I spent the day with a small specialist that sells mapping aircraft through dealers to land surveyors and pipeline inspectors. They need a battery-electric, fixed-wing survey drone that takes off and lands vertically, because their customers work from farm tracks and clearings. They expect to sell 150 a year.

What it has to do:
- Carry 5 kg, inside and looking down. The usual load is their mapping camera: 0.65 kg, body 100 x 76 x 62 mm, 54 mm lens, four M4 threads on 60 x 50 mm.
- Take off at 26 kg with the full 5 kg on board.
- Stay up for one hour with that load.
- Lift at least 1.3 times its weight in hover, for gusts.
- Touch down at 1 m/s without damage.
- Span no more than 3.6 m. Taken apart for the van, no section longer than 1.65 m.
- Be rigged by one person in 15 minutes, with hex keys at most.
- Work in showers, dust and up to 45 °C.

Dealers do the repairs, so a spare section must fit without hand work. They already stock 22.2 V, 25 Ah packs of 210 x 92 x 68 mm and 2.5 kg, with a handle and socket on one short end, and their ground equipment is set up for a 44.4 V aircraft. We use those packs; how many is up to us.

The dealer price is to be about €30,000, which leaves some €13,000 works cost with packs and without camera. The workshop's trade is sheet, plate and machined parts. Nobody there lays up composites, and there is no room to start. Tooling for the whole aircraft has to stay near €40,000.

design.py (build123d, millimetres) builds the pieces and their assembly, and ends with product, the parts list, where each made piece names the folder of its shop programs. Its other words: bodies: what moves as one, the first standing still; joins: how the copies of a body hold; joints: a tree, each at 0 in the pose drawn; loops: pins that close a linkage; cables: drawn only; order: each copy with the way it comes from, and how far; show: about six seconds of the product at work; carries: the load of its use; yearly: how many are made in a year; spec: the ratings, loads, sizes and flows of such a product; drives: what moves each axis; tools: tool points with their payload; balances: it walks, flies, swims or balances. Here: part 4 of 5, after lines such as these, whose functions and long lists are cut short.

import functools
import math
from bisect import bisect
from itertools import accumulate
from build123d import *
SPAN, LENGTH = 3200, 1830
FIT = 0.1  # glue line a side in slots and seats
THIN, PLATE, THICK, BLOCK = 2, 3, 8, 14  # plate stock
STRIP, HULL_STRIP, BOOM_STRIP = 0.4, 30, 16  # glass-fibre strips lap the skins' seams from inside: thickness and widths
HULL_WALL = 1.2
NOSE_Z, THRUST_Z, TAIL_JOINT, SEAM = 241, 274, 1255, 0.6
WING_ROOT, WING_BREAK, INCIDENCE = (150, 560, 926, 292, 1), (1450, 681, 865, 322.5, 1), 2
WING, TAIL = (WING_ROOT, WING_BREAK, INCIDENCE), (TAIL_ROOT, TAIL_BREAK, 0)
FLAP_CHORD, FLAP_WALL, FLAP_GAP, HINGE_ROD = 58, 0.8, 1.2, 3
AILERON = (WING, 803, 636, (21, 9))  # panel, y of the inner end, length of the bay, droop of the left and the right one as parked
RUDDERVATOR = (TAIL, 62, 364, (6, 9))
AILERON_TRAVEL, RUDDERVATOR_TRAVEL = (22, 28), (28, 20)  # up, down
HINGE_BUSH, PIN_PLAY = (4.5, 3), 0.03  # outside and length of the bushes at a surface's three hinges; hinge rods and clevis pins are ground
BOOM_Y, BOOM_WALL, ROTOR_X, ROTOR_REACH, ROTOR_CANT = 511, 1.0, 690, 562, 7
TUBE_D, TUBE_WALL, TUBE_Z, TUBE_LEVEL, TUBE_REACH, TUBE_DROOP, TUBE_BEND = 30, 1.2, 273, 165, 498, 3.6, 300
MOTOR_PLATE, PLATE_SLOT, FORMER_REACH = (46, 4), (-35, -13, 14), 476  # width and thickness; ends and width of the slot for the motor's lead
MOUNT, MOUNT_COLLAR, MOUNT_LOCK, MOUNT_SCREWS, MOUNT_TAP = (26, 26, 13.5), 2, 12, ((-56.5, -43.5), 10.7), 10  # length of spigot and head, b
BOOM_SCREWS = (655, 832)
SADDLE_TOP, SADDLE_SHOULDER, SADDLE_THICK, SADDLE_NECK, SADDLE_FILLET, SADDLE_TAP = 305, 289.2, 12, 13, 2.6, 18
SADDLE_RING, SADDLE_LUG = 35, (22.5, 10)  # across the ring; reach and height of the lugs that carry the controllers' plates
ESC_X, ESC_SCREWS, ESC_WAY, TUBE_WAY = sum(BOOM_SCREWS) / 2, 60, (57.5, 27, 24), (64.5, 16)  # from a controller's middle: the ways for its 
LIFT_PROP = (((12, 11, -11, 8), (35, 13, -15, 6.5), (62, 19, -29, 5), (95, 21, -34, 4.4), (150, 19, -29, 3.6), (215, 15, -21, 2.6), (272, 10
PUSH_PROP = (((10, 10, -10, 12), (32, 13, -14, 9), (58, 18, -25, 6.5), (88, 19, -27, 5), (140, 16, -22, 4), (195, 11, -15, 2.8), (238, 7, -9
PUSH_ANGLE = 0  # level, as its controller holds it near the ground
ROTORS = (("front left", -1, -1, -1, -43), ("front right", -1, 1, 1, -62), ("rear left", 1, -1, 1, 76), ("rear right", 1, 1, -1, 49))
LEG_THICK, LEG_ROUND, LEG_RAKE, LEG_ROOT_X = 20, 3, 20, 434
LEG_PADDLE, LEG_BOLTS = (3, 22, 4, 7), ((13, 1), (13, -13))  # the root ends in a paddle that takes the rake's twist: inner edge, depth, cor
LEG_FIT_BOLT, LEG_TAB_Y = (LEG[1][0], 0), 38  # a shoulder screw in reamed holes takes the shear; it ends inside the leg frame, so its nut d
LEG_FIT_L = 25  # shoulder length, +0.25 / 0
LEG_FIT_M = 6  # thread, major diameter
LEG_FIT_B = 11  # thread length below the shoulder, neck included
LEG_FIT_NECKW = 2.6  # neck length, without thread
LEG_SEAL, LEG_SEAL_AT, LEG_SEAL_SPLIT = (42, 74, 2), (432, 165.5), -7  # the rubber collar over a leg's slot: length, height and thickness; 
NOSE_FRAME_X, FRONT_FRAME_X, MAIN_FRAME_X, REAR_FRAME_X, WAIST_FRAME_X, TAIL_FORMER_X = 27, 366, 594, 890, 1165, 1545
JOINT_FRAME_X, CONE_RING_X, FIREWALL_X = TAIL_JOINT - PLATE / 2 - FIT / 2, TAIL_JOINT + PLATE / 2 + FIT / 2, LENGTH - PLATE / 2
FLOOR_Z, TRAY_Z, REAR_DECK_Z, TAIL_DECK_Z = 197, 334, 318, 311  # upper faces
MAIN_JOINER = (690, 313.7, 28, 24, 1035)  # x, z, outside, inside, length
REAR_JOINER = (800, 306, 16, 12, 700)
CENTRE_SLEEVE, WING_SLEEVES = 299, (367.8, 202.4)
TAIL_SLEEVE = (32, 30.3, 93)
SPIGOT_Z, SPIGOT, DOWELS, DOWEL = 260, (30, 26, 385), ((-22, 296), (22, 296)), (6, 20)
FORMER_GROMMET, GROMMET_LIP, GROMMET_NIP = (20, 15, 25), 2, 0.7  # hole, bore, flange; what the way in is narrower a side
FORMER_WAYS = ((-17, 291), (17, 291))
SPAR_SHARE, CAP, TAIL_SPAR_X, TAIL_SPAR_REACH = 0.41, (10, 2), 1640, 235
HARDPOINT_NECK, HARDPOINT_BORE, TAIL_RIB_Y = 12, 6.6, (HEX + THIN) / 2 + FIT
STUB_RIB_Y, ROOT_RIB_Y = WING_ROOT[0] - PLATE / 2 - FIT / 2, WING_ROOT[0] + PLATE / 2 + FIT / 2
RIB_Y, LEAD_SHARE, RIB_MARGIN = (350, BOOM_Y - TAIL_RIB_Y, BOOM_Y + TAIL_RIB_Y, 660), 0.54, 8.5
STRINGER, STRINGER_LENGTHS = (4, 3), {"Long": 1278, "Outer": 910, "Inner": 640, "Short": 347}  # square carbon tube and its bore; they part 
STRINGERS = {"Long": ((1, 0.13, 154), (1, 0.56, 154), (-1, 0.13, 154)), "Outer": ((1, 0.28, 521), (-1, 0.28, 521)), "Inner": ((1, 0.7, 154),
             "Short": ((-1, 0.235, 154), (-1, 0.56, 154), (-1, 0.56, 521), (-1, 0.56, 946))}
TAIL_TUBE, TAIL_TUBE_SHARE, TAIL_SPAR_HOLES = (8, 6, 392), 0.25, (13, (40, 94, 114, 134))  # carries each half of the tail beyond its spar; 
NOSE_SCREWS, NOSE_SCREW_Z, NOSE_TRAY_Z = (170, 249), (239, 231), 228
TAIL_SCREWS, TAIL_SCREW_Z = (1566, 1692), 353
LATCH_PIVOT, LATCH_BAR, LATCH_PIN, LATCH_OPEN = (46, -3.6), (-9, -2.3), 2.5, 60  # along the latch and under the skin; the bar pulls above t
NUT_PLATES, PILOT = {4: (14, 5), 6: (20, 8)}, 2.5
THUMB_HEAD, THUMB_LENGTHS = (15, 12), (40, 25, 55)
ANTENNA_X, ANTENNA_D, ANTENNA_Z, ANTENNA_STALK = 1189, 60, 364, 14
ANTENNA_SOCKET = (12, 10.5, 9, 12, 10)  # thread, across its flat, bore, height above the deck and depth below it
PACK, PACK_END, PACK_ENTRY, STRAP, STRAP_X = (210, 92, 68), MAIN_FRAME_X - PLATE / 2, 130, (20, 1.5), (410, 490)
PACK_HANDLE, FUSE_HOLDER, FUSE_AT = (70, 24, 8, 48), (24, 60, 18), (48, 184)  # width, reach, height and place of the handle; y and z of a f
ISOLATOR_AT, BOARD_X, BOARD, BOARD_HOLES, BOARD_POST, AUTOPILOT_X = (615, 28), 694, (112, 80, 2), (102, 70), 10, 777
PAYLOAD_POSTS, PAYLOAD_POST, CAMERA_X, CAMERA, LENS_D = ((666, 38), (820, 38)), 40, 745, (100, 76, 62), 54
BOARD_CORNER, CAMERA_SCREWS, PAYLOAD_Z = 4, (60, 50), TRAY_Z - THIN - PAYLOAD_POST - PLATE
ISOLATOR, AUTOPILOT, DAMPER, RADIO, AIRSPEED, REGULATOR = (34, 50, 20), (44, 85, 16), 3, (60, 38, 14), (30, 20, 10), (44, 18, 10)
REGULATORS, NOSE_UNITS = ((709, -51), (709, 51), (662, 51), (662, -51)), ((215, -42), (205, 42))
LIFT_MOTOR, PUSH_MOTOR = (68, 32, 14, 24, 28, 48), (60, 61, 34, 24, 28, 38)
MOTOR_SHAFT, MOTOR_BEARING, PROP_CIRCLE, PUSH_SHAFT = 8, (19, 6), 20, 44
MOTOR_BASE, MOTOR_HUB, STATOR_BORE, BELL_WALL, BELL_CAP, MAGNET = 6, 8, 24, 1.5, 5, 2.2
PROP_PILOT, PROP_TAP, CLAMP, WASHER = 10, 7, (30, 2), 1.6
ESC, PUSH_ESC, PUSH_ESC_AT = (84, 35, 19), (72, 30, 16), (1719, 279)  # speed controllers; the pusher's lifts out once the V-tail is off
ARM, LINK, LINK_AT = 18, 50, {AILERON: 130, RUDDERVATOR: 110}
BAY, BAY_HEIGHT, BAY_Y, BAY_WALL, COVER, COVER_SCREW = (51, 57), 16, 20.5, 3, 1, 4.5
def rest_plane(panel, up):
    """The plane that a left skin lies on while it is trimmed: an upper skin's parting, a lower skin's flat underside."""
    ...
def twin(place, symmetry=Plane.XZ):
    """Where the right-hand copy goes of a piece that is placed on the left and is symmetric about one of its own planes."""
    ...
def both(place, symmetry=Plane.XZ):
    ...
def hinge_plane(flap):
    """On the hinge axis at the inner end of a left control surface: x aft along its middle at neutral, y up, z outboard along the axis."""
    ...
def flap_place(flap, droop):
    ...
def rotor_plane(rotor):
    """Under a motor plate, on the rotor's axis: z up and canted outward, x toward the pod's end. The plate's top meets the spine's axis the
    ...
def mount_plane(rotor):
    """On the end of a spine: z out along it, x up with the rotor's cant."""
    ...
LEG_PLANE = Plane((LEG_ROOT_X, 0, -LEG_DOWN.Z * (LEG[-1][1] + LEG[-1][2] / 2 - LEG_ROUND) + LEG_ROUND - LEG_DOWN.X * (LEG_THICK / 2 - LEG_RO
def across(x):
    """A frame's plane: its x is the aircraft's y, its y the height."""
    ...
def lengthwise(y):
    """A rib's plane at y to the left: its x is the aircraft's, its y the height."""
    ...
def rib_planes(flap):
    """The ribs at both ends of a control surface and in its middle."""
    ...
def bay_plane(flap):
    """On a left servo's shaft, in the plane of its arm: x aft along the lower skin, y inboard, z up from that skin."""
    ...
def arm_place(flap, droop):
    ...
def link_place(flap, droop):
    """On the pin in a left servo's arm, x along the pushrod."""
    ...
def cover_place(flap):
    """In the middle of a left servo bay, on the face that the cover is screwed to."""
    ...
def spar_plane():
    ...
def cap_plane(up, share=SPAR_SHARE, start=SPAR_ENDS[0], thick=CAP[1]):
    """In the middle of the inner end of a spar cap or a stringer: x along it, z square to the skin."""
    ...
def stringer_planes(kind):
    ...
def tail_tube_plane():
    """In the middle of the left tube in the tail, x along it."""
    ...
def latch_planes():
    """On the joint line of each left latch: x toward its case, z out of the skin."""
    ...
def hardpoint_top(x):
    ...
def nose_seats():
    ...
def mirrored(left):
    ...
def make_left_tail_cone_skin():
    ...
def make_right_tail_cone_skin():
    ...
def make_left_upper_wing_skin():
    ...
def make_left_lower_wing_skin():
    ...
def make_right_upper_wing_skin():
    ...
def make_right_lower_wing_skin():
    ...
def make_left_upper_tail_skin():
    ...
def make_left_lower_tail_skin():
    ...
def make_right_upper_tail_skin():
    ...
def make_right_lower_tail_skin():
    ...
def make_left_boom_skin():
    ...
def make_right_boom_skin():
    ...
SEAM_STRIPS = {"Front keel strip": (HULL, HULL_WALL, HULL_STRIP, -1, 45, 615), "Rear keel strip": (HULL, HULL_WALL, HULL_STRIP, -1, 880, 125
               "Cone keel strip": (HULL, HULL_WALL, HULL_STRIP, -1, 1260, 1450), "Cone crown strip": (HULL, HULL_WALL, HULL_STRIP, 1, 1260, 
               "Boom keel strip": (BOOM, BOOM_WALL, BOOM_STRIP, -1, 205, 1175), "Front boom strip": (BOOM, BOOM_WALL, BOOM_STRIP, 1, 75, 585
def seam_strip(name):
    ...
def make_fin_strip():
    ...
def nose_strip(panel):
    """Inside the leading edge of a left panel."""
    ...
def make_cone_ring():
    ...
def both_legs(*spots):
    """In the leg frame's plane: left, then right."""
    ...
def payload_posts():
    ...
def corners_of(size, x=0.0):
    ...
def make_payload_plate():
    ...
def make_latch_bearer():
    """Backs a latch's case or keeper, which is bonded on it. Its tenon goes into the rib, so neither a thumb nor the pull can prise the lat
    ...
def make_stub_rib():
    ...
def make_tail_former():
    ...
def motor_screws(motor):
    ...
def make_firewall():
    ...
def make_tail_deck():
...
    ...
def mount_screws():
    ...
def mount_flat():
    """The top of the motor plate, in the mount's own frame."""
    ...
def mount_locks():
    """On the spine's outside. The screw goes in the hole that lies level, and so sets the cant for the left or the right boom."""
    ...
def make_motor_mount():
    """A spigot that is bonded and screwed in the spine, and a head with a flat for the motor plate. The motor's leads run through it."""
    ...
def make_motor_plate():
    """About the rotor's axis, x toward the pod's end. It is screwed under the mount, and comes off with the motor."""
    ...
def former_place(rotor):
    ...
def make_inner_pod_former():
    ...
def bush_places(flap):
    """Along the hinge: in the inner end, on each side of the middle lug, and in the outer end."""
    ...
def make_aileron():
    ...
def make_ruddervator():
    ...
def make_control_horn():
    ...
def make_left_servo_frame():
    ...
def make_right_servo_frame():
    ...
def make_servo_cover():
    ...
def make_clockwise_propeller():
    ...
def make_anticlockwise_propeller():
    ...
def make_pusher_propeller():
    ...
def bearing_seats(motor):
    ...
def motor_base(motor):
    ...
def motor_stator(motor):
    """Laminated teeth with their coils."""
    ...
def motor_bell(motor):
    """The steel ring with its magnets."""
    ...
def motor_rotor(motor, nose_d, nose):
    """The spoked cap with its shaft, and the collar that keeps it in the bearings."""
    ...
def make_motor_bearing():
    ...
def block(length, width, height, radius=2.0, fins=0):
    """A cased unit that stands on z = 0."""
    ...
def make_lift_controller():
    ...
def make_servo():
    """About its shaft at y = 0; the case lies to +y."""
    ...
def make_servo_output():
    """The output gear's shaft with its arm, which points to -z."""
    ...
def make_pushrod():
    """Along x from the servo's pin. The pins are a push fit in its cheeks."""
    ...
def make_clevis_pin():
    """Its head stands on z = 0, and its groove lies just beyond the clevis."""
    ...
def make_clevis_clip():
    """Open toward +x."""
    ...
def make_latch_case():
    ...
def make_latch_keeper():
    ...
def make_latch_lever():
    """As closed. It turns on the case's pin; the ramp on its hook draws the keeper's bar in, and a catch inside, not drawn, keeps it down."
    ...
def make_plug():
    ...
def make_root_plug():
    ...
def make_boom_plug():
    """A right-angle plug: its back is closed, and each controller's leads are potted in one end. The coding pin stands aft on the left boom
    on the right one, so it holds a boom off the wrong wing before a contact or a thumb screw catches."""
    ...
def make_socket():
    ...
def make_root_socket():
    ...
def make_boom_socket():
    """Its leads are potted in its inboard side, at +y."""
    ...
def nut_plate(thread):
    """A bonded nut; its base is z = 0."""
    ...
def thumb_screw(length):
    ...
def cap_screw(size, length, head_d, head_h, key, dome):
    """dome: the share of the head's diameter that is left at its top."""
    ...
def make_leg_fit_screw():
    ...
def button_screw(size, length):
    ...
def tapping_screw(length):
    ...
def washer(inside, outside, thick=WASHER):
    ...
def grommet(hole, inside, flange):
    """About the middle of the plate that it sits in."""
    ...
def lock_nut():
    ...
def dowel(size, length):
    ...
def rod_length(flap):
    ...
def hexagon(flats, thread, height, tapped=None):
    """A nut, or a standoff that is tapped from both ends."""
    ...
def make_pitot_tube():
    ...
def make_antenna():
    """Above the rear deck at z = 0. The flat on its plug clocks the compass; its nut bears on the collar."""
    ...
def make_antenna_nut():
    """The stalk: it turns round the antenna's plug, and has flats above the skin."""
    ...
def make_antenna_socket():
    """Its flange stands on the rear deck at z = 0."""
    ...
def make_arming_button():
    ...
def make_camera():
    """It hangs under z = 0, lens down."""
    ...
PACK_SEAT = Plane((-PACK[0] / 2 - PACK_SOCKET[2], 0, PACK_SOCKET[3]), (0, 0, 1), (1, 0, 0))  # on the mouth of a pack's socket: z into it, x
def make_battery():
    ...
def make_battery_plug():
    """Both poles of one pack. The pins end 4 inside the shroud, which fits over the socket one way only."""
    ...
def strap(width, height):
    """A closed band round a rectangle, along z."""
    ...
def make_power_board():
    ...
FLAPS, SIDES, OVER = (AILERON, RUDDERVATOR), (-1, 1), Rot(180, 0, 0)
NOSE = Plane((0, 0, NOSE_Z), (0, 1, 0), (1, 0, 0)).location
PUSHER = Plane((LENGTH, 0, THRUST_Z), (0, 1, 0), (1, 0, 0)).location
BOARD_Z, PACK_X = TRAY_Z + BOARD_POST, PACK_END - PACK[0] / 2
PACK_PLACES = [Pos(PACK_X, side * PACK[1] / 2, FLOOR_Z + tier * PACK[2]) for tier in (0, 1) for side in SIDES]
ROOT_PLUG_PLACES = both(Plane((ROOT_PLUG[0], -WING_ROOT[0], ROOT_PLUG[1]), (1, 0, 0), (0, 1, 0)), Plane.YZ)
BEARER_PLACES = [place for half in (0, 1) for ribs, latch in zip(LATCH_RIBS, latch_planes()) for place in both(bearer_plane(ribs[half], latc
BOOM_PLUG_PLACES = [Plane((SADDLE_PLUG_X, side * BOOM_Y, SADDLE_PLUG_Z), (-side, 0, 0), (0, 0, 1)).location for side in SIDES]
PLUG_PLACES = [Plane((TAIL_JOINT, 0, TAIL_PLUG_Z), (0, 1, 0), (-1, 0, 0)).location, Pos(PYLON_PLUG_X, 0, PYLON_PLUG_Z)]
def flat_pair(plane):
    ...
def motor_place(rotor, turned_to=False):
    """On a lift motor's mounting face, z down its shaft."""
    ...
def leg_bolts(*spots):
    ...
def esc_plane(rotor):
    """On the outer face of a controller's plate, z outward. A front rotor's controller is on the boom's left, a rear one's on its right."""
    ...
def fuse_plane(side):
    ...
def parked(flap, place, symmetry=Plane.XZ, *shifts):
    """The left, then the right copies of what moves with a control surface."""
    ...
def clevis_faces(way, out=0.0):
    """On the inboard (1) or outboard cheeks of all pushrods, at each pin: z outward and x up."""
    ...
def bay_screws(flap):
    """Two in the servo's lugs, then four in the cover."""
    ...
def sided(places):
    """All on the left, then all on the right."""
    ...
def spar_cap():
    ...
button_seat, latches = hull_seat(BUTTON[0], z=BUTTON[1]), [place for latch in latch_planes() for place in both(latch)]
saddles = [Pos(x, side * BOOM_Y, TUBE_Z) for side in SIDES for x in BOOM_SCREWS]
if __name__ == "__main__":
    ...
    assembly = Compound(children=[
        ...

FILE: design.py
        *[place * make_stub_rib() for place in flat_pair(lengthwise(STUB_RIB_Y))],  # Stub rib
        spanwise(MAIN_JOINER, 0).location * make_main_centre_sleeve(),  # Main centre sleeve-1
        spanwise(REAR_JOINER, 0).location * make_rear_centre_sleeve(),  # Rear centre sleeve-1
        across(TAIL_JOINT - FIT - TAIL_SLEEVE[2] / 2).location * Pos(0, SPIGOT_Z) * make_tail_sleeve(),  # Tail sleeve-1
        spanwise(MAIN_JOINER, 0).location * joiner_tube(MAIN_JOINER),  # Main joiner-1
        spanwise(REAR_JOINER, 0).location * joiner_tube(REAR_JOINER),  # Rear joiner-1
        NOSE * make_nose_bush(),  # Nose bush-1
        NOSE * make_pitot_tube(),  # Pitot tube-1
        Location() * make_nose_tray(),  # Nose tray-1
        *[place * tapping_screw(9.5) for place in sided(nose_seats())],  # Nose tray screw
        *[place * make_leg() for place in flat_pair(LEG_PLANE)],  # Leg
        *[place * Pos(0, 0, LEG_THICK / 2) * washer(6.4, 12) for place in leg_bolts(*LEG_BOLTS)],  # Leg washer
        *[place * Pos(0, 0, LEG_THICK / 2 + WASHER) * cap_screw(6, 30, 10, 6, 5, 0.9) for place in leg_bolts(*LEG_BOLTS)],  # Leg bolt
        *[place * Pos(0, 0, LEG_THICK / 2 - LEG_FIT_L) * make_leg_fit_screw() for place in leg_bolts(LEG_FIT_BOLT)],  # Leg fit bolt
        Location() * leg_seal(1),  # Left upper leg seal-1
        Location() * leg_seal(-1),  # Left lower leg seal-1
        Location() * mirrored(leg_seal(1)),  # Right upper leg seal-1
        Location() * mirrored(leg_seal(-1)),  # Right lower leg seal-1
        *[place * OVER * nut_plate(6) for place in [p * Pos(0, 0, -LEG_THICK / 2 - THICK) for p in leg_bolts(LEG_FIT_BOLT)] + [Pos(x, 0, TAIL_DECK_Z - PLATE) for x in TAIL_SCREWS]],  # Nut plate
        *[place * make_latch_bearer() for place in BEARER_PLACES],  # Latch bearer
        *[place * make_latch_case() for place in latches],  # Latch case
        *[place * make_latch_keeper() for place in latches],  # Latch keeper
        *[place * make_latch_lever() for place in latches],  # Latch lever
        # supply, avionics and payload
        *[place * make_battery() for place in PACK_PLACES],  # Battery
        *[place * PACK_SEAT.location * make_battery_plug() for place in PACK_PLACES],  # Battery plug
        *[fuse_plane(side).location * block(*FUSE_HOLDER) for side in SIDES],  # Fuse holder
        *[across(x).location * Pos(0, FLOOR_Z + PACK[2] - PLATE / 2) * strap(2 * PACK[1] + 0.1, 2 * PACK[2] + PLATE + 0.1) for x in STRAP_X],  # Cross strap
        Pos(PACK_X + PLATE / 2, 0, FLOOR_Z + PACK[2]) * strap(PACK[0] + PLATE + 0.1, 2 * (PACK[1] + STRAP[1]) + 0.3),  # Long strap-1
        *[Pos(ISOLATOR_AT[0], side * ISOLATOR_AT[1], TRAY_Z) * block(*ISOLATOR) for side in SIDES],  # Isolator
        Pos(BOARD_X, 0, BOARD_Z) * make_power_board(),  # Power board-1
        *[Pos(x, y, TRAY_Z) * hexagon(5.5, 3, BOARD_POST) for x, y in corners_of(BOARD_HOLES, BOARD_X)],  # Board standoff
        *[Pos(x, y, 0) * place * button_screw(3, 6) for place in (Pos(0, 0, TRAY_Z - THIN) * OVER, Pos(0, 0, BOARD_Z + BOARD[2])) for x, y in corners_of(BOARD_HOLES, BOARD_X)],  # Board screw
        *[Pos(x, y, TRAY_Z) * block(*REGULATOR, fins=3) for x, y in REGULATORS],  # Regulator
        Pos(AUTOPILOT_X, 0, TRAY_Z) * block(*AUTOPILOT[:2], DAMPER),  # Autopilot damper-1
        Pos(AUTOPILOT_X, 0, TRAY_Z + DAMPER) * block(*AUTOPILOT, 4),  # Autopilot-1
        Pos(*NOSE_UNITS[0], NOSE_TRAY_Z) * block(*RADIO, fins=6),  # Radio-1
        Pos(*NOSE_UNITS[1], NOSE_TRAY_Z) * block(*AIRSPEED),  # Airspeed sensor-1
        Pos(ANTENNA_X, 0, REAR_DECK_Z) * make_antenna_socket(),  # Antenna socket-1
        Pos(ANTENNA_X, 0, REAR_DECK_Z) * make_antenna(),  # Antenna-1
        Pos(ANTENNA_X, 0, REAR_DECK_Z) * make_antenna_nut(),  # Antenna nut-1
        button_seat.location * make_arming_button(),  # Arming button-1
        button_seat.offset(-HULL_WALL - 0.6).location * OVER * hexagon(18, 12, 6),  # Button nut-1
        *[Pos(x, y, PAYLOAD_Z + PLATE) * hexagon(7, 4, PAYLOAD_POST, 10) for x, y in payload_posts()],  # Payload post
        Pos(0, 0, PAYLOAD_Z + PLATE / 2) * make_payload_plate(),  # Payload plate-1
        Pos(CAMERA_X, 0, PAYLOAD_Z) * make_camera(),  # Camera-1
        *[Pos(x, y, 0) * place * button_screw(4, 8) for place, spots in ((Pos(0, 0, TRAY_Z), payload_posts()), (Pos(0, 0, PAYLOAD_Z + PLATE), corners_of(CAMERA_SCREWS, CAMERA_X)), (Pos(0, 0, PAYLOAD_Z) * OVER, payload_posts())) for x, y in spots],  # Payload screw
        *[place * make_root_plug() for place in ROOT_PLUG_PLACES],  # Root plug
        *[place * make_root_socket() for place in ROOT_PLUG_PLACES],  # Root socket
        *[place * make_boom_plug() for place in BOOM_PLUG_PLACES],  # Boom plug
        *[place * make_boom_socket() for place in BOOM_PLUG_PLACES],  # Boom socket
        *[place * make_plug() for place in PLUG_PLACES],  # Plug
        *[place * make_socket() for place in PLUG_PLACES],  # Socket
        # tail cone and pusher
        Location() * make_left_tail_cone_skin(),  # Left tail cone skin-1
        Location() * make_right_tail_cone_skin(),  # Right tail cone skin-1
        Location() * seam_strip("Cone keel strip"),  # Cone keel strip-1
        Location() * seam_strip("Cone crown strip"),  # Cone crown strip-1
        Location() * make_fin_strip(),  # Fin strip-1
        Location() * make_fin_shoe(),  # Fin shoe-1
        across(CONE_RING_X).location * make_cone_ring(),  # Cone ring-1
        across(TAIL_FORMER_X).location * make_tail_former(),  # Tail former-1
        lengthwise(0).location * make_fin_core(),  # Fin core-1
        Pos(0, 0, TAIL_DECK_Z - PLATE / 2) * make_tail_deck(),  # Tail deck-1
        across(FIREWALL_X).location * make_firewall(),  # Firewall-1
        across(TAIL_FORMER_X + PLATE / 2 - SPIGOT[2] / 2).location * Pos(0, SPIGOT_Z) * tube(*SPIGOT),  # Spigot-1
        *[across(TAIL_JOINT - DOWEL[1] / 2).location * Pos(*spot) * dowel(*DOWEL) for spot in DOWELS],  # Dowel
        *[across(TAIL_FORMER_X).location * Pos(*spot) * grommet(*FORMER_GROMMET) for spot in FORMER_WAYS],  # Former grommet
        PUSHER * motor_base(PUSH_MOTOR),  # Pusher motor base-1
        PUSHER * motor_stator(PUSH_MOTOR),  # Pusher stator-1
        *[PUSHER * Pos(0, 0, z) * make_motor_bearing() for z in bearing_seats(PUSH_MOTOR)],  # Pusher bearing
        PUSHER * motor_bell(PUSH_MOTOR),  # Pusher magnet ring-1
        PUSHER * Rot(0, 0, PUSH_ANGLE) * motor_rotor(PUSH_MOTOR, MOTOR_SHAFT, PUSH_SHAFT),  # Pusher rotor-1
        *[PUSHER * Pos(p.X, p.Y, -PLATE) * OVER * button_screw(4, 8) for p in motor_screws(PUSH_MOTOR)],  # Pusher motor screw
        PUSHER * Pos(0, 0, PUSH_MOTOR[1] + PUSH_PROP[3] / 2) * Rot(0, 0, PUSH_ANGLE) * OVER * make_pusher_propeller(),  # Pusher propeller-1
        PUSHER * Pos(0, 0, PUSH_MOTOR[1] + PUSH_PROP[3]) * washer(8.4, 16),  # Propeller washer-1
        PUSHER * Pos(0, 0, PUSH_MOTOR[1] + PUSH_PROP[3] + WASHER) * lock_nut(),  # Propeller nut-1
        lengthwise(THIN / 2).location * Pos(*PUSH_ESC_AT) * Rot(0, 0, 90) * block(*PUSH_ESC, fins=5),  # Pusher controller-1
        # V-tail
        rest_plane(TAIL, 1).location * make_left_upper_tail_skin(),  # Left upper tail skin-1
        rest_plane(TAIL, -1).location * make_left_lower_tail_skin(),  # Left lower tail skin-1
        twin(rest_plane(TAIL, 1)) * make_right_upper_tail_skin(),  # Right upper tail skin-1
        twin(rest_plane(TAIL, -1)) * make_right_lower_tail_skin(),  # Right lower tail skin-1
        Location() * nose_strip(TAIL),  # Left tail strip-1
        Location() * mirrored(nose_strip(TAIL)),  # Right tail strip-1
        across(TAIL_SPAR_X).location * make_tail_spar(),  # Tail spar-1
        *[place * Rot(0, 90, 0) * tube(*TAIL_TUBE) for place in both(tail_tube_plane())],  # Tail tube
        *[place * make_tail_centre_rib() for place in flat_pair(lengthwise(TAIL_RIB_Y))],  # Tail centre rib
        *[place * make_inner_ruddervator_rib() for place in flat_pair(rib_planes(RUDDERVATOR)[0])],  # Inner ruddervator rib
        *[place * make_middle_ruddervator_rib() for place in flat_pair(rib_planes(RUDDERVATOR)[1])],  # Middle ruddervator rib
        *[place * make_outer_ruddervator_rib() for place in flat_pair(rib_planes(RUDDERVATOR)[2])],  # Outer ruddervator rib
        *[place * make_ruddervator_web() for place in flat_pair(web_plane(RUDDERVATOR))],  # Ruddervator web
        *[Pos(x, 0, TAIL_DECK_Z) * make_tail_hardpoint() for x in TAIL_SCREWS],  # Tail hardpoint
        *[Pos(x, 0, TAIL_SCREW_Z) * thumb_screw(THUMB_LENGTHS[2]) for x in TAIL_SCREWS],  # Tail thumb screw
        # wings
        rest_plane(WING, 1).location * make_left_upper_wing_skin(),  # Left upper wing skin-1
        rest_plane(WING, -1).location * make_left_lower_wing_skin(),  # Left lower wing skin-1
        twin(rest_plane(WING, 1)) * make_right_upper_wing_skin(),  # Right upper wing skin-1
        twin(rest_plane(WING, -1)) * make_right_lower_wing_skin(),  # Right lower wing skin-1
        Location() * nose_strip(WING),  # Left wing strip-1
        Location() * mirrored(nose_strip(WING)),  # Right wing strip-1
        *[place * make_root_spar() for place in flat_pair(spar_plane())],  # Root spar
        *[place * make_wing_spar() for place in flat_pair(spar_plane())],  # Wing spar
        *[place * spar_cap() for place in sided([cap_plane(1), cap_plane(-1)])],  # Spar cap
        *[place * stringer("Long") for place in sided(stringer_planes("Long"))],  # Long stringer
        *[place * stringer("Outer") for place in sided(stringer_planes("Outer"))],  # Outer stringer
        *[place * stringer("Inner") for place in sided(stringer_planes("Inner"))],  # Inner stringer
        *[place * stringer("Short") for place in sided(stringer_planes("Short"))],  # Short stringer
        *[place * make_root_block() for place in flat_pair(lengthwise(ROOT_BLOCK_Y))],  # Root block
        *[place * make_boom_block() for place in flat_pair(lengthwise(BOOM_Y))],  # Boom block
        *[place * make_root_rib() for place in flat_pair(lengthwise(ROOT_RIB_Y))],  # Root rib
        *[place * make_inner_rib() for place in flat_pair(lengthwise(RIB_Y[0]))],  # Inner rib
        *[place * make_inner_boom_rib() for place in flat_pair(lengthwise(RIB_Y[1]))],  # Inner boom rib
        *[place * make_outer_boom_rib() for place in flat_pair(lengthwise(RIB_Y[2]))],  # Outer boom rib
        *[place * make_middle_rib() for place in flat_pair(lengthwise(RIB_Y[3]))],  # Middle rib
        *[place * make_inner_aileron_rib() for place in flat_pair(rib_planes(AILERON)[0])],  # Inner aileron rib
        *[place * make_middle_aileron_rib() for place in flat_pair(rib_planes(AILERON)[1])],  # Middle aileron rib
        *[place * make_outer_aileron_rib() for place in flat_pair(rib_planes(AILERON)[2])],  # Outer aileron rib
        *[place * make_aileron_web() for place in flat_pair(web_plane(AILERON))],  # Aileron web
        *[place * make_main_wing_sleeve() for place in both(spanwise(MAIN_JOINER, WING_ROOT[0] + FIT + WING_SLEEVES[0] / 2))],  # Main wing sleeve
        *[place * make_rear_wing_sleeve() for place in both(spanwise(REAR_JOINER, WING_ROOT[0] + FIT + WING_SLEEVES[1] / 2))],  # Rear wing sleeve
        *[place * make_sleeve_cap() for place in both(spanwise(REAR_JOINER, WING_ROOT[0] + FIT + WING_SLEEVES[1] - THIN / 2))],  # Sleeve cap
        *[Pos(BOOM_SCREWS[0], side * BOOM_Y, SADDLE_TOP) * make_front_hardpoint() for side in SIDES],  # Front hardpoint
        *[Pos(BOOM_SCREWS[1], side * BOOM_Y, SADDLE_TOP) * make_rear_hardpoint() for side in SIDES],  # Rear hardpoint
        *[Pos(BOOM_SCREWS[0], side * BOOM_Y, hardpoint_top(BOOM_SCREWS[0])) * thumb_screw(THUMB_LENGTHS[0]) for side in SIDES],  # Front thumb screw
        *[Pos(BOOM_SCREWS[1], side * BOOM_Y, hardpoint_top(BOOM_SCREWS[1])) * thumb_screw(THUMB_LENGTHS[1]) for side in SIDES],  # Rear thumb screw
        # control surfaces: left and right aileron, then left and right ruddervator
        *[place * make_aileron() for place in parked(AILERON, flap_place)],  # Aileron
        *[place * make_ruddervator() for place in parked(RUDDERVATOR, flap_place)],  # Ruddervator
        *[place * tube(HINGE_ROD - PIN_PLAY, 0, rod_length(AILERON)) for place in both(rib_planes(AILERON)[1])],  # Aileron hinge rod
        *[place * tube(HINGE_ROD - PIN_PLAY, 0, rod_length(RUDDERVATOR)) for place in both(rib_planes(RUDDERVATOR)[1])],  # Ruddervator hinge rod
        *[place * tube(HINGE_BUSH[0], HINGE_ROD, HINGE_BUSH[1]) for flap in FLAPS for place in parked(flap, flap_place, Plane.XZ, *(Pos(0, 0, z) for z in bush_places(flap)))],  # Hinge bush
        *[place * make_control_horn() for flap in FLAPS for place in parked(flap, flap_place, Plane.XY, Pos(0, 0, LINK_AT[flap]))],  # Control horn
        *[cover_place(flap) * make_left_servo_frame() for flap in FLAPS],  # Left servo frame
        *[twin(cover_place(flap)) * make_right_servo_frame() for flap in FLAPS],  # Right servo frame
        *[place * make_servo() for flap in FLAPS for place in flat_pair(bay_plane(flap))],  # Servo
        *[place * make_servo_output() for flap in FLAPS for place in parked(flap, arm_place, Plane.YZ)],  # Servo output

        *[place * make_servo_cover() for flap in FLAPS for place in flat_pair(cover_place(flap) * Pos(0, 0, -COVER / 2))],  # Servo cover
        *[place * tapping_screw(9.5) for flap in FLAPS for place in sided(bay_screws(flap))],  # Servo screw
        *[place * make_pushrod() for flap in FLAPS for place in parked(flap, link_place, Plane.XY)],  # Pushrod
        *[place * make_clevis_pin() for place in clevis_faces(1)],  # Clevis pin
        *[place * make_clevis_clip() for place in clevis_faces(-1, 0.075)],  # Clevis clip
        # booms and lift rotors
        *[Pos(0, side * BOOM_Y, 0) * make_left_boom_skin() for side in SIDES],  # Left boom skin
        *[Pos(0, side * BOOM_Y, 0) * make_right_boom_skin() for side in SIDES],  # Right boom skin
        *[Pos(0, side * BOOM_Y, 0) * seam_strip("Boom keel strip") for side in SIDES],  # Boom keel strip
        *[Pos(0, side * BOOM_Y, 0) * seam_strip("Front boom strip") for side in SIDES],  # Front boom strip
        *[Pos(0, side * BOOM_Y, 0) * seam_strip("Rear boom strip") for side in SIDES],  # Rear boom strip
        *[Pos(ROTOR_X, side * BOOM_Y, 0) * make_boom_spine() for side in SIDES],  # Boom spine
        *[place * across(0).location * make_boom_saddle() for place in saddles],  # Boom saddle
        *[Pos(0, side * BOOM_Y, SADDLE_SHOULDER + THIN / 2) * make_saddle_plate() for side in SIDES],  # Saddle plate
        *[former_place(rotor) * make_inner_pod_former() for rotor in ROTORS],  # Inner pod former
        *[mount_plane(rotor).location * make_motor_mount() for rotor in ROTORS],  # Motor mount
        *[mount_plane(rotor).location * mount_locks()[rotor[1] != rotor[2]].location * button_screw(4, 8) for rotor in ROTORS],  # Mount lock screw
        *[rotor_plane(rotor).offset(MOTOR_PLATE[1] / 2).location * make_motor_plate() for rotor in ROTORS],  # Motor plate
        *[rotor_plane(rotor).location * Pos(x, y) * OVER * cap_screw(4, 12, 7, 4, 3, 0.9) for rotor in ROTORS for x, y in mount_screws()],  # Motor plate screw
        *[lengthwise(-esc_plane(rotor).offset(-THIN / 2).origin.Y).location * make_controller_plate() for rotor in ROTORS],  # Controller plate
        *[esc_plane(rotor).location * make_lift_controller() for rotor in ROTORS],  # Lift controller
        *[esc_plane(rotor).location * Pos(way * ESC_SCREWS / 2, 0, -THIN) * OVER * button_screw(3, 6) for rotor in ROTORS for way in SIDES],  # Controller screw
        *[esc_plane(rotor).location * Pos(x - ESC_X, 0) * button_screw(3, 8) for rotor in ROTORS for x in BOOM_SCREWS],  # Controller plate screw
        *[motor_place(rotor) * motor_base(LIFT_MOTOR) for rotor in ROTORS],  # Lift motor base
        *[motor_place(rotor) * motor_stator(LIFT_MOTOR) for rotor in ROTORS],  # Lift stator
        *[motor_place(rotor) * Pos(0, 0, z) * make_motor_bearing() for rotor in ROTORS for z in bearing_seats(LIFT_MOTOR)],  # Lift bearing
        *[motor_place(rotor, True) * motor_bell(LIFT_MOTOR) for rotor in ROTORS],  # Lift magnet ring
        *[motor_place(rotor, True) * motor_rotor(LIFT_MOTOR, PROP_PILOT, 4) for rotor in ROTORS],  # Lift rotor
        *[rotor_plane(rotor).location * Pos(p.X, p.Y, MOTOR_PLATE[1]) * button_screw(4, 10) for rotor in ROTORS for p in motor_screws(LIFT_MOTOR)],  # Lift motor screw
        *[motor_place(rotor, True) * Pos(0, 0, LIFT_MOTOR[1] + LIFT_PROP[3] / 2) * OVER * make_clockwise_propeller() for rotor in ROTORS if rotor[3] < 0],  # Clockwise propeller
        *[motor_place(rotor, True) * Pos(0, 0, LIFT_MOTOR[1] + LIFT_PROP[3] / 2) * OVER * make_anticlockwise_propeller() for rotor in ROTORS if rotor[3] > 0],  # Anticlockwise propeller
        *[motor_place(rotor, True) * Pos(0, 0, LIFT_MOTOR[1] + LIFT_PROP[3] + CLAMP[1] / 2) * make_propeller_clamp() for rotor in ROTORS],  # Propeller clamp
        *[motor_place(rotor, True) * Pos(p.X, p.Y, LIFT_MOTOR[1] + LIFT_PROP[3] + CLAMP[1]) * button_screw(3, 18) for rotor in ROTORS for p in prop_screws()],  # Propeller screw
    ])


# ---------------------------------------------------------------- the product

def xyz(vector, digits=3):
    return [round(v, digits) + 0.0 for v in vector]


def way(vector, side=-1):
    """A direction on the left, or its mirror image on the right."""
    x, y, z = Vector(vector).normalized()
    return xyz((x, -side * y, z), 6)


def spot(point, side=-1):
    x, y, z = point
    return xyz((x, -side * y, z))


def made(material, finish, *names, **more):
    return {name: {"folder": name.lower().replace(" ", "_"), "material": material, "finish": finish, **more} for name in names}


def bought(name, finish, material, grams, **more):
    return {"bought": name, "finish": finish, "material": material, "grams": grams, **more}


def thread(d, start, end, x=0.0, y=0.0, male=False, pitch=None):
    pitch = pitch or {2: 0.4, 3: 0.5, 4: 0.7, 6: 1, 8: 1.25, 12: 0.75}[d]
    return {"male": male, "d": d, "pitch": pitch, "from": xyz((x, y, start)), "to": xyz((x, y, end))}


def carbon(name, grams):
    return bought(name, "black plastic", "carbon fibre", grams)


def tapped(d, plane, depth):
    """A thread that runs from a plane against its z."""
    return {**thread(d, 0, 0), "from": xyz(plane.origin), "to": xyz(plane.offset(-depth).origin)}


def glass_strip(width, length):
    return bought(f"glass-fibre joining strip {width} x {STRIP}, {length} long", "beige plastic", "glass fibre", round(width * STRIP * length * 0.0018, 1), flexible=True)


def outrunner(kind, name, motor, grams, rotor_threads):
    base, stator, bearing, ring, rotor = grams
    return {f"{kind} motor base": bought(name, "black anodised aluminium", "aluminium", base, threads=[thread(4, 0, MOTOR_BASE, p.X, p.Y) for p in motor_screws(motor)]),
            f"{kind} stator": bought(name, "copper", "copper", stator), f"{kind} bearing": bought(name, "steel", "steel", bearing),
            f"{kind} magnet ring": bought(name, "blackened steel", "steel", ring), f"{kind} rotor": bought(name, "aluminium", "aluminium", rotor, threads=rotor_threads)}


def copies(name, *numbers):
    return [f"{name}-{n}" for n in numbers]


def run(name, first, count):
    return copies(name, *range(first, first + count))


SERVO_NAME = "thin-wing digital servo 30 x 35.5 x 10, 8 V, 2 N m, steel gears, with arm"
PLUG_NAME = "keyed blind-mate connector, 2 floating power contacts 120 A and 6 signal contacts"
ROOT_PLUG_NAME = "keyed blind-mate connector, 4 floating power contacts 90 A and 6 signal contacts"
BOOM_PLUG_NAME = "right-angle blind-mate connector with coding pin and potted 12 AWG leads, 4 floating power contacts 90 A and 4 signal contacts"
LATCH_NAME, ANTENNA_NAME = "flush draw latch 75 x 28, over centre, with spring catch", "satellite antenna and compass, 60 across, on a keyed M12 plug, 5 V"
ALUMINIUM, STRONG_ALUMINIUM = "aluminium 6061-T6", "aluminium 7075-T6"

PIECES = {
    **made("PC", "white paint", *(f"{side} {part} skin" for side in ("Left", "Right") for part in ("fuselage", "tail cone", "boom", "upper wing", "lower wing", "upper tail", "lower tail")),
           "Front hatch", "Centre hatch", "Belly cover", "Front hatch rim", "Centre hatch rim", "Belly rim", "Aileron", "Ruddervator", "Servo cover"),
    **made("phenolic laminate", "dark grey plastic", "Front frame", "Main frame", "Joint frame", "Battery floor", "Longeron", "Avionics tray", "Payload plate", "Cone ring", "Firewall",
           "Root spar", "Wing spar", "Root block", "Boom block", "Sleeve cap", "Saddle plate", "Control horn", "Tail sleeve"),
    **made("plywood", "plywood", "Nose frame", "Hatch frame", "Front hatch bow", "Rear hatch bow", "Rear frame", "Waist frame", "Rear deck", "Tail former", "Fin core", "Tail centre rib", "Inner rib", "Middle rib", "Inner pod former", "Latch bearer"),
    **made("plywood", "white paint", "Aileron web", "Ruddervator web"),
    **made("phenolic laminate", "white paint", "Stub rib", *(f"{place} {flap} rib" for place in ("Inner", "Middle", "Outer") for flap in ("aileron", "ruddervator"))),
    **made(ALUMINIUM, "aluminium", "Nose bush", "Front hardpoint", "Rear hardpoint", "Tail hardpoint", "Boom spine", "Propeller clamp", "Controller plate"),
    **made(ALUMINIUM, "aluminium", "Boom saddle", threads=[tapped(6, PILOT_TOP, SADDLE_TAP), *(tapped(3, Plane((side * SADDLE_LUG[0], 0, 0), z_dir=(side, 0, 0)), 7) for side in SIDES)]),
    **made(ALUMINIUM, "aluminium", "Motor mount", threads=[*(tapped(4, Plane(mount_flat().location * Pos(*spot) * OVER), MOUNT_TAP) for spot in mount_screws()), *(tapped(4, seat.offset(-TUBE_WALL - FIT), 7) for seat in mount_locks())]),
    **made(STRONG_ALUMINIUM, "black anodised aluminium", "Motor plate", "Keel", "Inner boom rib", "Outer boom rib", "Tail spar", "Tail deck"),
    **made(STRONG_ALUMINIUM, "black anodised aluminium", "Leg frame", threads=[thread(6, THICK / 2, -THICK / 2, *spot) for spot in both_legs(*LEG_BOLTS)]),
    **made(STRONG_ALUMINIUM, "white paint", "Leg", "Root rib"),
    **made("PETG", "black plastic", "Nose tray", "Left servo frame", "Right servo frame"),
    **made("PETG", "white plastic", "Fin shoe"),
    **made("FR4", "green plastic", "Power board"),
    "Main joiner": carbon("ground carbon tube 28 x 24 x 1035", 255),
    "Rear joiner": carbon("ground carbon tube 16 x 12 x 700", 93),
    "Main centre sleeve": carbon("carbon tube 32 x 28 x 299", 87),
    "Rear centre sleeve": carbon("carbon tube 18 x 16 x 299", 25),
    "Main wing sleeve": carbon("carbon torque tube 32 x 28 x 368, wound at 45 degrees", 107),
    "Rear wing sleeve": carbon("carbon tube 18 x 16 x 202", 17),
    "Tail tube": carbon("carbon tube 8 x 6 x 392", 13),
    **{f"{kind} stringer": carbon(f"pultruded square carbon tube 4 x 4, bore 3, {length} long", round(0.0138 * length, 1)) for kind, length in STRINGER_LENGTHS.items()},
    **{name: glass_strip(width, end - start) for name, (_, _, width, _, start, end) in SEAM_STRIPS.items()},
    **{name: glass_strip(width, length) for name, width, length in (("Left wing strip", 26, 1280), ("Right wing strip", 26, 1280), ("Left tail strip", 19, 405), ("Right tail strip", 19, 405), ("Fin strip", 18, 240))},
    "Spigot": carbon("carbon tube 30 x 26 x 385", 105),
    "Spar cap": carbon("pultruded carbon strip 10 x 2 x 1280", 40),
    "Aileron hinge rod": carbon("ground carbon rod 3 x 645", 7),
    "Ruddervator hinge rod": carbon("ground carbon rod 3 x 373", 4),
    "Hinge bush": bought("plain polymer sleeve bush 3 x 4.5 x 3", "dark grey plastic", "PA6", 0.04),
    "Clockwise propeller": bought("carbon propeller 23 x 8 inch, clockwise", "dark grey plastic", "carbon fibre", 62),
    "Anticlockwise propeller": bought("carbon propeller 23 x 8 inch, anticlockwise", "dark grey plastic", "carbon fibre", 62),
    "Pusher propeller": bought("carbon pusher propeller 20 x 11 inch", "dark grey plastic", "carbon fibre", 70),
    **outrunner("Lift", "brushless outrunner motor 6215, 180 rpm/V, 48 V, 45 A, 2.6 kW peak", LIFT_MOTOR, (48, 185, 7, 85, 48), [thread(3, LIFT_MOTOR[1], LIFT_MOTOR[1] - PROP_TAP, p.X, p.Y) for p in prop_screws()]),
    **outrunner("Pusher", "brushless outrunner motor 5234 with shaft sensor, 200 rpm/V, 48 V, 45 A, 2.6 kW peak", PUSH_MOTOR, (52, 320, 7, 150, 75), [thread(8, PUSH_MOTOR[1] + PUSH_SHAFT, PUSH_MOTOR[1] + 12, male=True)]),
    "Lift controller": bought("sealed brushless speed controller 12S, 80 A, finned case 84 x 35 x 19", "black anodised aluminium", "aluminium", 105, threads=[thread(3, 0, 6, side * ESC_SCREWS / 2) for side in SIDES]),
    "Pusher controller": bought("sealed brushless speed controller 12S, 60 A, 80 A for 10 s, finned case 72 x 30 x 16, with shaft sensor input and propeller hold", "black anodised aluminium", "aluminium", 75),
    "Servo": bought(SERVO_NAME, "red anodised aluminium", "aluminium", 29),
    "Servo output": bought(SERVO_NAME, "aluminium", "aluminium", 3),
    "Pushrod": bought("pushrod M2.5 with two clevises for 2 mm pins, 50 between pins", "steel", "steel", 6),
    "Clevis pin": bought("hardened and ground clevis pin 2 x 8.5, with head and clip groove", "stainless steel", "stainless steel", 0.27),
    "Battery": bought("lithium polymer battery pack 6S 22.2 V 25 Ah, with protection board, thermistor, handle and keyed socket", "dark blue plastic", "lithium polymer", 2500),
    "Battery plug": bought("keyed, shrouded two-pole anti-spark plug, 8 mm pins, 200 A", "yellow plastic", "PA6", 22),
    "Fuse holder": bought("covered holder with a bolt-down fuse 175 A 58 V", "black plastic", "PA6", 32),
    "Cross strap": bought("hook-and-loop battery strap 20 x 800", "black fabric", "fabric", 16),
    "Long strap": bought("hook-and-loop battery strap 20 x 1100", "black fabric", "fabric", 22),
    "Isolator": bought("solid-state contactor 60 V, 200 A, with soft start, a 5 A fused tap ahead of it and a 0 V lead for its driver", "red plastic", "PA6", 60),
    "Regulator": bought("switching regulator, 12S in, 5 to 12 V 10 A out", "blue anodised aluminium", "aluminium", 22),
    "Autopilot": bought("autopilot with three inertial sensors, barometer, 14 outputs and two 5 V inputs", "orange anodised aluminium", "aluminium", 75),
    "Autopilot damper": bought("adhesive damping pad 85 x 44 x 3", "black foam", "foam", 3),
    "Radio": bought("telemetry and control radio with its aerial, 5 V", "black anodised aluminium", "aluminium", 55),
    "Airspeed sensor": bought("differential pressure sensor, 5 V", "black plastic", "ABS", 9),
    "Pitot tube": bought("pitot-static tube 7 x 148", "stainless steel", "stainless steel", 18),
    "Antenna": bought(ANTENNA_NAME, "black plastic", "ABS", 46),
    "Antenna nut": bought(ANTENNA_NAME, "black anodised aluminium", "aluminium", 4, threads=[thread(12, 4, ANTENNA_SOCKET[3] + 2, pitch=1)]),
    "Antenna socket": bought("keyed M12 panel socket, 8 contacts", "black plastic", "PA6", 6, threads=[thread(12, ANTENNA_SOCKET[3], 2, male=True, pitch=1)]),
    "Arming button": bought("sealed latching push button M12, with 5 V lamp", "black plastic", "PA6", 6, threads=[thread(12, 0, -14, male=True)]),
    "Camera": bought("mapping camera with 35 mm lens, 12 V", "black plastic", "aluminium", 650, threads=[thread(4, 0, -8, *p) for p in corners_of(CAMERA_SCREWS)]),
    "Plug": bought(f"{PLUG_NAME}, plug", "yellow plastic", "PA6", 11),
    "Socket": bought(f"{PLUG_NAME}, socket", "yellow plastic", "PA6", 10),
    "Root plug": bought(f"{ROOT_PLUG_NAME}, plug", "yellow plastic", "PA6", 16),
    "Root socket": bought(f"{ROOT_PLUG_NAME}, socket", "yellow plastic", "PA6", 15),
    "Boom plug": bought(f"{BOOM_PLUG_NAME}, plug", "yellow plastic", "PA6", 17),
    "Boom socket": bought(f"{BOOM_PLUG_NAME}, socket", "yellow plastic", "PA6", 16),
    "Latch case": bought(LATCH_NAME, "stainless steel", "aluminium", 12),
    "Latch keeper": bought("keeper for the flush draw latch 75 x 28", "stainless steel", "aluminium", 5),
    "Latch lever": bought(LATCH_NAME, "stainless steel", "stainless steel", 15),
    **{f"{name} rim tape": bought(f"double-sided acrylic foam tape {width} x 1.1, {length} long", "grey foam", "foam", width * length // 1250) for name, width, length in (("Front", 8, 1250), ("Centre", 6, 900), ("Belly", 6, 700))},
    **{f"{name} seal": bought(f"self-adhesive EPDM foam tape 6 x 1.5, {length} long", "grey foam", "foam", round(length / 900, 1)) for name, length in (("Front hatch", 1200), ("Centre hatch", 860), ("Belly", 660))},
    "Sealing washer": bought("silicone sealing washer 4 x 8 x 1.5", "grey rubber", "silicone", 0.07),
    **{f"{hand} {half} leg seal": bought(f"self-adhesive EPDM rubber sheet {LEG_SEAL[2]} thick, cut as the {half} half of the {hand.lower()} leg's collar", "black rubber", "rubber", grams, flexible=True)
       for hand in ("Left", "Right") for half, grams in (("upper", 2.8), ("lower", 4.4))},
    "Former grommet": bought("rubber grommet for a 20 mm hole, 20 x 15, 3 mm panel", "black rubber", "rubber", 2.17, flexible=True),
    "Leg fit bolt": bought("shoulder screw 8 x 25, M6, ISO 7379, 12.9", "blackened steel", "alloy steel 12.9", 17, threads=[thread(LEG_FIT_M, -LEG_FIT_NECKW, -LEG_FIT_B, male=True)]),
    "Nut plate": bought("bonded self-locking nut plate M6", "stainless steel", "stainless steel", 5, threads=[thread(6, 0, NUT_PLATES[6][1])]),
    "Hatch nut plate": bought("bonded self-locking nut plate M4", "stainless steel", "stainless steel", 2, threads=[thread(4, 0, NUT_PLATES[4][1])]),
    **{f"{name} thumb screw": bought(f"knurled thumb screw M6 x {length}, with nylon locking patch", "stainless steel", "stainless steel", 12 + length // 5, threads=[thread(6, -length, 18 - length, male=True)]) for name, length in zip(("Front", "Rear", "Tail"), THUMB_LENGTHS)},
    "Board standoff": bought("brass spacer M3 x 10, tapped both ends", "brass", "brass", 1.76, threads=[thread(3, 0, 5), thread(3, BOARD_POST, 5)]),
    "Payload post": bought("aluminium spacer M4 x 40, tapped both ends", "aluminium", "aluminium", 4.1, threads=[thread(4, 0, 10), thread(4, PAYLOAD_POST, PAYLOAD_POST - 10)]),
    **{name: {"bought": size} for name, size in {
        "Hatch screw": "ISO7380 M4x10", "Hatch spacer": "NYLON M4", "Payload screw": "ISO7380 M4x8", "Lift motor screw": "ISO7380 M4x10", "Pusher motor screw": "ISO7380 M4x8", "Board screw": "ISO7380 M3x6", "Propeller screw": "ISO7380 M3x18",
        "Leg bolt": "ISO4762 M6x30", "Clevis clip": "DIN6799 1.5", "Nose tray screw": "TAPPING 2.9x9.5", "Servo screw": "TAPPING 2.9x9.5", "Dowel": "ISO2338 6x20",
        "Motor plate screw": "ISO4762 M4x12", "Mount lock screw": "ISO7380 M4x8", "Controller screw": "ISO7380 M3x6", "Controller plate screw": "ISO7380 M3x8",
        "Leg washer": "ISO7089 M6", "Propeller washer": "ISO7089 M8", "Propeller nut": "ISO7040 M8", "Button nut": "ISO4035 M12x0.75"}.items()},
}

# name, sizes, side, copy of the surface, travel up and down
SURFACES = [(f"{hand} {name.lower()}", flap, side, f"{name}-{k}", travel) for name, flap, travel in (("Aileron", AILERON, AILERON_TRAVEL), ("Ruddervator", RUDDERVATOR, RUDDERVATOR_TRAVEL))
            for k, (hand, side) in enumerate((("left", -1), ("right", 1)), 1)]
BODIES, JOINTS, LOOPS, DRIVES, BONDS = {"airframe": []}, [], [], [], []
UP, DOWN, FORE, AFT, LEFT, RIGHT = [0, 0, 1], [0, 0, -1], [-1, 0, 0], [1, 0, 0], [0, -1, 0], [0, 1, 0]
HATCH_SCREWS, BOW_SCREW = ((1, 2, 3), (4, 5), (6, 7)), 8  # the copies in each rim, and in the front hatch's bow


def hinge(name, on, at, axis, **more):
    JOINTS.append({"name": name, "type": "hinge", "on": on, "moves": name, "at": at, "axis": axis, **more})


def lift_propeller_copy(k):
    sense = ROTORS[k - 1][3]
    return f"{'Clockwise' if sense < 0 else 'Anticlockwise'} propeller-{sum(r[3] == sense for r in ROTORS[:k])}"


for k, rotor in enumerate(ROTORS, 1):
    name, plane = f"{rotor[0]} rotor", rotor_plane(rotor)
    BODIES[name] = [f"Lift rotor-{k}", f"Lift magnet ring-{k}", lift_propeller_copy(k), f"Propeller clamp-{k}", *run("Propeller screw", 4 * k - 3, 4)]
    hinge(name, "airframe", xyz(plane.offset(-12).origin), way(plane.z_dir))
    DRIVES.append({"joint": name, "by": [f"Lift motor base-{k}", f"Lift rotor-{k}"], "rated": 2.4, "peak": 3.5, "speed": 36000})  # 0.053 N m an ampere; a hover at 30 kg takes 2.3 N m, and 3.5 lifts 113 N
BODIES["pusher"] = ["Pusher rotor-1", "Pusher magnet ring-1", "Pusher propeller-1", "Propeller washer-1", "Propeller nut-1"]
hinge("pusher", "airframe", [LENGTH + 30, 0, THRUST_Z], FORE)
DRIVES.append({"joint": "pusher", "by": ["Pusher motor base-1", "Pusher rotor-1"], "rated": 2, "peak": 3, "speed": 42000})

for k, (name, flap, side, surface, (up, down)) in enumerate(SURFACES, 1):
    droop = flap[3][side > 0]
    line, link = hinge_plane(flap), Plane(link_place(flap, droop))
    axis, travel = way(line.z_dir * -side, side), [droop - down, droop + up]  # positive lifts the trailing edge
    BODIES.update({name: [surface, f"Control horn-{k}", *run("Hinge bush", 4 * k - 3, 4)], f"{name} servo": [f"Servo output-{k}"],
                   f"{name} pushrod": [f"Pushrod-{k}", *run("Clevis pin", 2 * k - 1, 2), *run("Clevis clip", 2 * k - 1, 2)]})
    hinge(name, "airframe", spot(line.offset(flap[2] / 2).origin, side), axis, range=travel)
    hinge(f"{name} servo", "airframe", spot(bay_plane(flap).origin, side), axis, range=travel)
    hinge(f"{name} pushrod", f"{name} servo", spot(link.origin, side), axis)
    LOOPS.append({"between": [f"{name} pushrod", name], "at": spot(link.from_local_coords((LINK, 0, 0)), side), "axis": axis})
    DRIVES.append({"joint": name, "by": [f"Servo-{k}", f"Servo output-{k}"], "rated": 1, "peak": 2, "speed": 400})

# name, side and plane of each latch
LATCHES = [(f"{hand} {place} latch", side, latch) for place, latch in zip(("front wing", "rear wing", "tail"), latch_planes()) for hand, side in zip(("left", "right"), SIDES)]
for k, (name, side, latch) in enumerate(LATCHES, 1):
    BODIES[name] = [f"Latch lever-{k}"]
    hinge(name, "airframe", spot(latch.from_local_coords((LATCH_PIVOT[0], 0, LATCH_PIVOT[1])), side), way(latch.y_dir * -side, side), range=[0, LATCH_OPEN], holds_by=[f"Latch case-{k}", f"Latch lever-{k}"])


def put(names, direction=None, travel=40, bond=(), how="glue"):
    """A step of the order. What it brings is joined to the copies in `bond`."""
    # glue is epoxy in the structure, and tape that peels off under electronics and seals
    names = [names] if isinstance(names, str) else list(names)
    BONDS.extend([name, other, how] for name in names for other in ([bond] if isinstance(bond, str) else bond))
    return {"put": names, **({"from": direction, "travel": travel} if direction else {})}


def group(name, steps, direction, travel, *bonds):
    """Built aside, then brought to its place."""
    BONDS.extend([*pair, "glue"] for pair in bonds)
    return [{"group": name, "steps": steps}, put(f"@{name}", direction, travel)]


def bearer_steps(rib, *numbers):
    """Into the back of a rib or frame, before the skins go on."""
    return [put(f"Latch bearer-{k}", way(Plane(BEARER_PLACES[k - 1]).x_dir), 10, rib) for k in numbers]


def keeper_step(k, rib):
    _, side, latch = LATCHES[k - 1]
    return put(f"Latch keeper-{k}", way(latch.z_dir, side), 15, [rib, f"Latch bearer-{len(LATCHES) + k}"])


def motor_copies(kind, k):
    return [f"{kind} {part}-{k}" for part in ("motor base", "stator", "magnet ring", "rotor")] + run(f"{kind} bearing", 2 * k - 1, 2)


def lap_way(plate, other):
    along = plate.z_dir.cross(other.z_dir)
    return along * -math.copysign(1, along.Z)


def surface_steps(k):
    """Before the panel is skinned: the surface on its rod. Its bushes are bonded in on a mandrel; the middle ones go in by the lug's slot."""
    name, flap, side, surface, _ = SURFACES[k - 1]
    kind, n = surface.split("-")
    behind, out = Vector(way(Plane(flap_place(flap, flap[3][side > 0])).x_dir, side)), Vector(way(hinge_plane(flap).z_dir, side))
    inner, before, after, outer = run("Hinge bush", 4 * k - 3, 4)
    middle = [{**put(bush, bond=surface), "path": [xyz(out * (flap[2] / 2 - z)), xyz(behind * -15)]} for bush, z in zip((before, after), bush_places(flap)[1:3])]
    steps = [put(surface), put(inner, xyz(-out, 6), 10, surface), put(outer, xyz(out, 6), 10, surface), *middle, put(f"Control horn-{k}", xyz(-behind, 6), 25, surface)]
    return [*group(name, steps, xyz(behind, 6), 30), put(f"{kind} hinge rod-{n}", xyz(out, 6), flap[2] + 20, [f"{place} {kind.lower()} rib-{n}" for place in ("Inner", "Outer")])]


def servo_steps(k):
    """Once the panel is closed: the servo in its frame, cover and pushrod."""
    _, flap, side, _, _ = SURFACES[k - 1]
    bay = bay_plane(flap)
    below = way(-bay.z_dir, side)
    return [put([f"Servo-{k}", f"Servo output-{k}"], below, 30), put(run("Servo screw", 6 * k - 5, 2), below, 20), put(f"Servo cover-{k}", below, 25), put(run("Servo screw", 6 * k - 3, 4), below, 15),
            put(f"Pushrod-{k}", below, 15), put(run("Clevis pin", 2 * k - 1, 2), way(bay.y_dir, side), 12),
            *(put(f"Clevis clip-{n}", below, 6, f"Clevis pin-{n}", "snap") for n in (2 * k - 1, 2 * k))]


def hinge_rib_steps(flap, kind, n, side, first):
    """Webs and ribs in front of a control surface, from the inner rib outward."""
    line = hinge_plane(flap)
    ribs, web = [f"{place} {kind.lower()} rib-{n}" for place in ("Inner", "Middle", "Outer")], f"{kind} web-{n}"
    out = way(line.z_dir, side)
    steps = [put(web, way(line.y_dir, side), 30, ribs[:2])] if first else [put(web, out, 20, ribs[0]), put(ribs[1], way(-line.y_dir, side), 30, web)]
    return [*steps, put(ribs[2], out, 20, web)], [*ribs, web]


def stringer_steps(n, up):
    """The stringers that one skin is bonded to, laid in the notches of the ribs; and their copies."""
    rows = [(kind, k, f"{kind} stringer-{(n - 1) * len(STRINGERS[kind]) + k + 1}") for kind in STRINGERS for k, row in enumerate(STRINGERS[kind]) if row[0] == up]
    outward = lambda plane: way(plane.z_dir * math.copysign(1, up * plane.z_dir.Z), SIDES[n - 1])
    return [put(name, outward(stringer_planes(kind)[k]), 15) for kind, k, name in rows], [name for *_, name in rows]


def wing_steps(n):
    """In a jig that holds sleeves, hardpoints and plugs on their places. The skins are bonded at 65 C with a flexible adhesive, so they lie taut on the carbon in all cooler weather."""
    side, hand = SIDES[n - 1], ("Left", "Right")[n - 1]
    spar, root_spar, root, root_block, boom_block, sleeve_copy, rear_sleeve = (f"{name}-{n}" for name in ("Wing spar", "Root spar", "Root rib", "Root block", "Boom block", "Main wing sleeve", "Rear wing sleeve"))
    names = [f"{name} rib-{n}" for name in ("Inner", "Inner boom", "Outer boom", "Middle", "Inner aileron", "Middle aileron")]
    ribs, (inner, inner_boom, outer_boom) = dict(zip(names, [lengthwise(y) for y in RIB_Y] + rib_planes(AILERON)[:2])), names[:3]
    upper, lower, strip, caps = f"{hand} upper wing skin-1", f"{hand} lower wing skin-1", f"{hand} wing strip-1", run("Spar cap", 2 * n - 1, 2)
    inboard, along, between_ribs = [0, -side, 0], way(-spar_plane().x_dir, side), [f"Front hardpoint-{n}", f"Rear hardpoint-{n}", f"Boom socket-{n}"]
    rear, rear_copies = hinge_rib_steps(AILERON, "Aileron", n, side, True)
    (above_steps, above_copies), (below_steps, below_copies) = (stringer_steps(n, up) for up in (1, -1))
    lapped, under_skin = lambda rib, web: put(rib, way(lap_way(ribs[rib], spar_plane()), side), 50, web), [root, *names[:4], *rear_copies, strip]
    steps = [put(spar), *(lapped(rib, spar) for rib in names[3:]), put(outer_boom, along, 20, spar), put([boom_block, *between_ribs], inboard, 20, outer_boom), put(inner_boom, inboard, 20, [boom_block, *between_ribs]),
             put(root_spar, along, 20, inner_boom), lapped(inner, root_spar), put(root_block, FORE, 30, root_spar), put(caps[0], UP, 20, [spar, root_spar]), put(caps[1], DOWN, 20, [spar, root_spar]),
             put(root, along, 20, [root_spar, root_block]), *bearer_steps(root, n, n + 2), put(f"Root plug-{n}", [0, side, 0], 25, root),
             put(sleeve_copy, inboard, WING_SLEEVES[0] + 5, [root, root_block, inner, inner_boom, boom_block]),
             put(rear_sleeve, inboard, WING_SLEEVES[1] + 5, [root, inner]), put(f"Sleeve cap-{n}", [0, side, 0], 10, rear_sleeve), *rear, *surface_steps(n), *below_steps, put(strip, FORE, 30),
             put(lower, way((-0.6, 0, -1)), 110, [*under_skin, caps[1], *below_copies]), put(f"{hand} servo frame-1", UP, 30, lower), *above_steps, put(upper, UP, 90, [*under_skin, caps[0], *above_copies, lower]), *servo_steps(n)]
    return group(f"{hand.lower()} wing", steps, [0, side, 0], 400)


def boom_steps(n):
    """Motors and controllers go on once the skins are closed, and come off the same way."""
    spine, saddles, deck = f"Boom spine-{n}", run("Boom saddle", 2 * n - 1, 2), f"Saddle plate-{n}"
    steps = [put(spine), {**put(saddles, bond=spine), "along": spine}, put(deck, UP, 30, saddles), put(f"Boom plug-{n}", UP, 20, deck)]
    strips, formers, drives = [f"{name}-{n}" for name in SEAM_STRIPS if "oom" in name], copies("Inner pod former", n, n + 2), []
    for k, former in zip((n, n + 2), formers):
        rotor = ROTORS[k - 1]
        along, up, out = way(mount_plane(rotor).z_dir), rotor_plane(rotor).z_dir, esc_plane(rotor).z_dir
        steps += [put(former, along, 35, spine), put(f"Motor mount-{k}", along, 35, spine), put(f"Mount lock screw-{k}", [0, rotor[2], 0], 15)]
        drives += [*group(f"{rotor[0]} drive", [put(f"Motor plate-{k}"), put(motor_copies("Lift", k), way(-up), 30), put(run("Lift motor screw", 4 * k - 3, 4), way(up), 15)], way(-up), 50),
                   put(run("Motor plate screw", 4 * k - 3, 4), way(-up), 40),
                   *group(f"{rotor[0]} controller", [put(f"Controller plate-{k}"), put(f"Lift controller-{k}", way(out), 10), put(run("Controller screw", 2 * k - 1, 2), way(-out), 12)], way(out), 20),
                   put(run("Controller plate screw", 2 * k - 1, 2), way(out), 15)]
    under_skin = [deck, *formers, *strips]
    steps += [put(strips[0], DOWN, 40), put(strips[1:], UP, 60), put(f"Left boom skin-{n}", LEFT, 60, under_skin), put(f"Right boom skin-{n}", RIGHT, 60, [*under_skin, f"Left boom skin-{n}"]), *drives]
    return [*group(f"{('left', 'right')[n - 1]} boom", steps, DOWN, 60), put([f"Front thumb screw-{n}", f"Rear thumb screw-{n}"], UP, 50)]


def tail_steps():
    spar, centre = "Tail spar-1", copies("Tail centre rib", 1, 2)
    steps, skins = [put(spar), put(centre, DOWN, 45, spar), put(copies("Tail hardpoint", 1, 2), UP, 50, centre), put("Socket-2", DOWN, 20, centre)], []
    for n, (side, hand) in enumerate(zip(SIDES, ("Left", "Right")), 1):
        rear, rear_copies = hinge_rib_steps(RUDDERVATOR, "Ruddervator", n, side, False)
        upper, lower, strip = f"{hand} upper tail skin-1", f"{hand} lower tail skin-1", f"{hand} tail strip-1"
        under_skin = [spar, centre[n - 1], *rear_copies, strip]
        steps += [put(rear_copies[0], way(lap_way(rib_planes(RUDDERVATOR)[0], across(TAIL_SPAR_X)), side), 45, spar), *rear, *surface_steps(n + 2),
                  put(f"Tail tube-{n}", way(tail_tube_plane().x_dir, side), TAIL_TUBE[2] + 10, [spar, *rear_copies[:3]]), put(strip, FORE, 30)]
        skins += [put(lower, way((-0.2, -0.2, -1), side), 90, under_skin), put(f"{hand} servo frame-2", UP, 30, lower), put(upper, UP, 90, [*under_skin, lower])]
    return [*group("V-tail", steps + skins + servo_steps(3) + servo_steps(4), UP, 60), put(copies("Tail thumb screw", 1, 2), UP, 65)]


def cone_steps():
    core, under_skin = "Fin core-1", ["Cone ring-1", "Tail former-1", "Tail deck-1", "Firewall-1", "Fin shoe-1", "Cone keel strip-1", "Cone crown strip-1", "Fin strip-1"]
    steps = [put(core), put("Tail former-1", FORE, 20, core), put(copies("Former grommet", 1, 2), UP, 35, "Tail former-1", "snap"),
             *group("tail deck", [put("Tail deck-1"), put(copies("Nut plate", 3, 4), DOWN, 15, "Tail deck-1"), put("Plug-2", UP, 20, "Tail deck-1")], UP, 25, ("Tail deck-1", core), ("Tail deck-1", "Tail former-1")),
             *group("pusher drive", [put("Firewall-1"), put(motor_copies("Pusher", 1), AFT, 20), put(run("Pusher motor screw", 1, 4), FORE, 15)], AFT, 20, ("Firewall-1", core)),
             put("Spigot-1", FORE, 20, "Tail former-1"), put("Cone ring-1", FORE, 110, "Spigot-1"), put(copies("Dowel", 1, 2), FORE, 25, "Cone ring-1"), put("Plug-1", AFT, 25, "Cone ring-1"),
             *bearer_steps("Cone ring-1", 11, 12), put("Fin shoe-1", DOWN, 25, core), put(under_skin[-3:], LEFT, 60),
             put("Left tail cone skin-1", LEFT, 80, under_skin), put("Right tail cone skin-1", RIGHT, 80, [*under_skin, "Left tail cone skin-1"]), put("Pusher controller-1", UP, 100, core),
             *(keeper_step(k, "Cone ring-1") for k in (5, 6))]
    return group("tail cone", steps, AFT, 110)
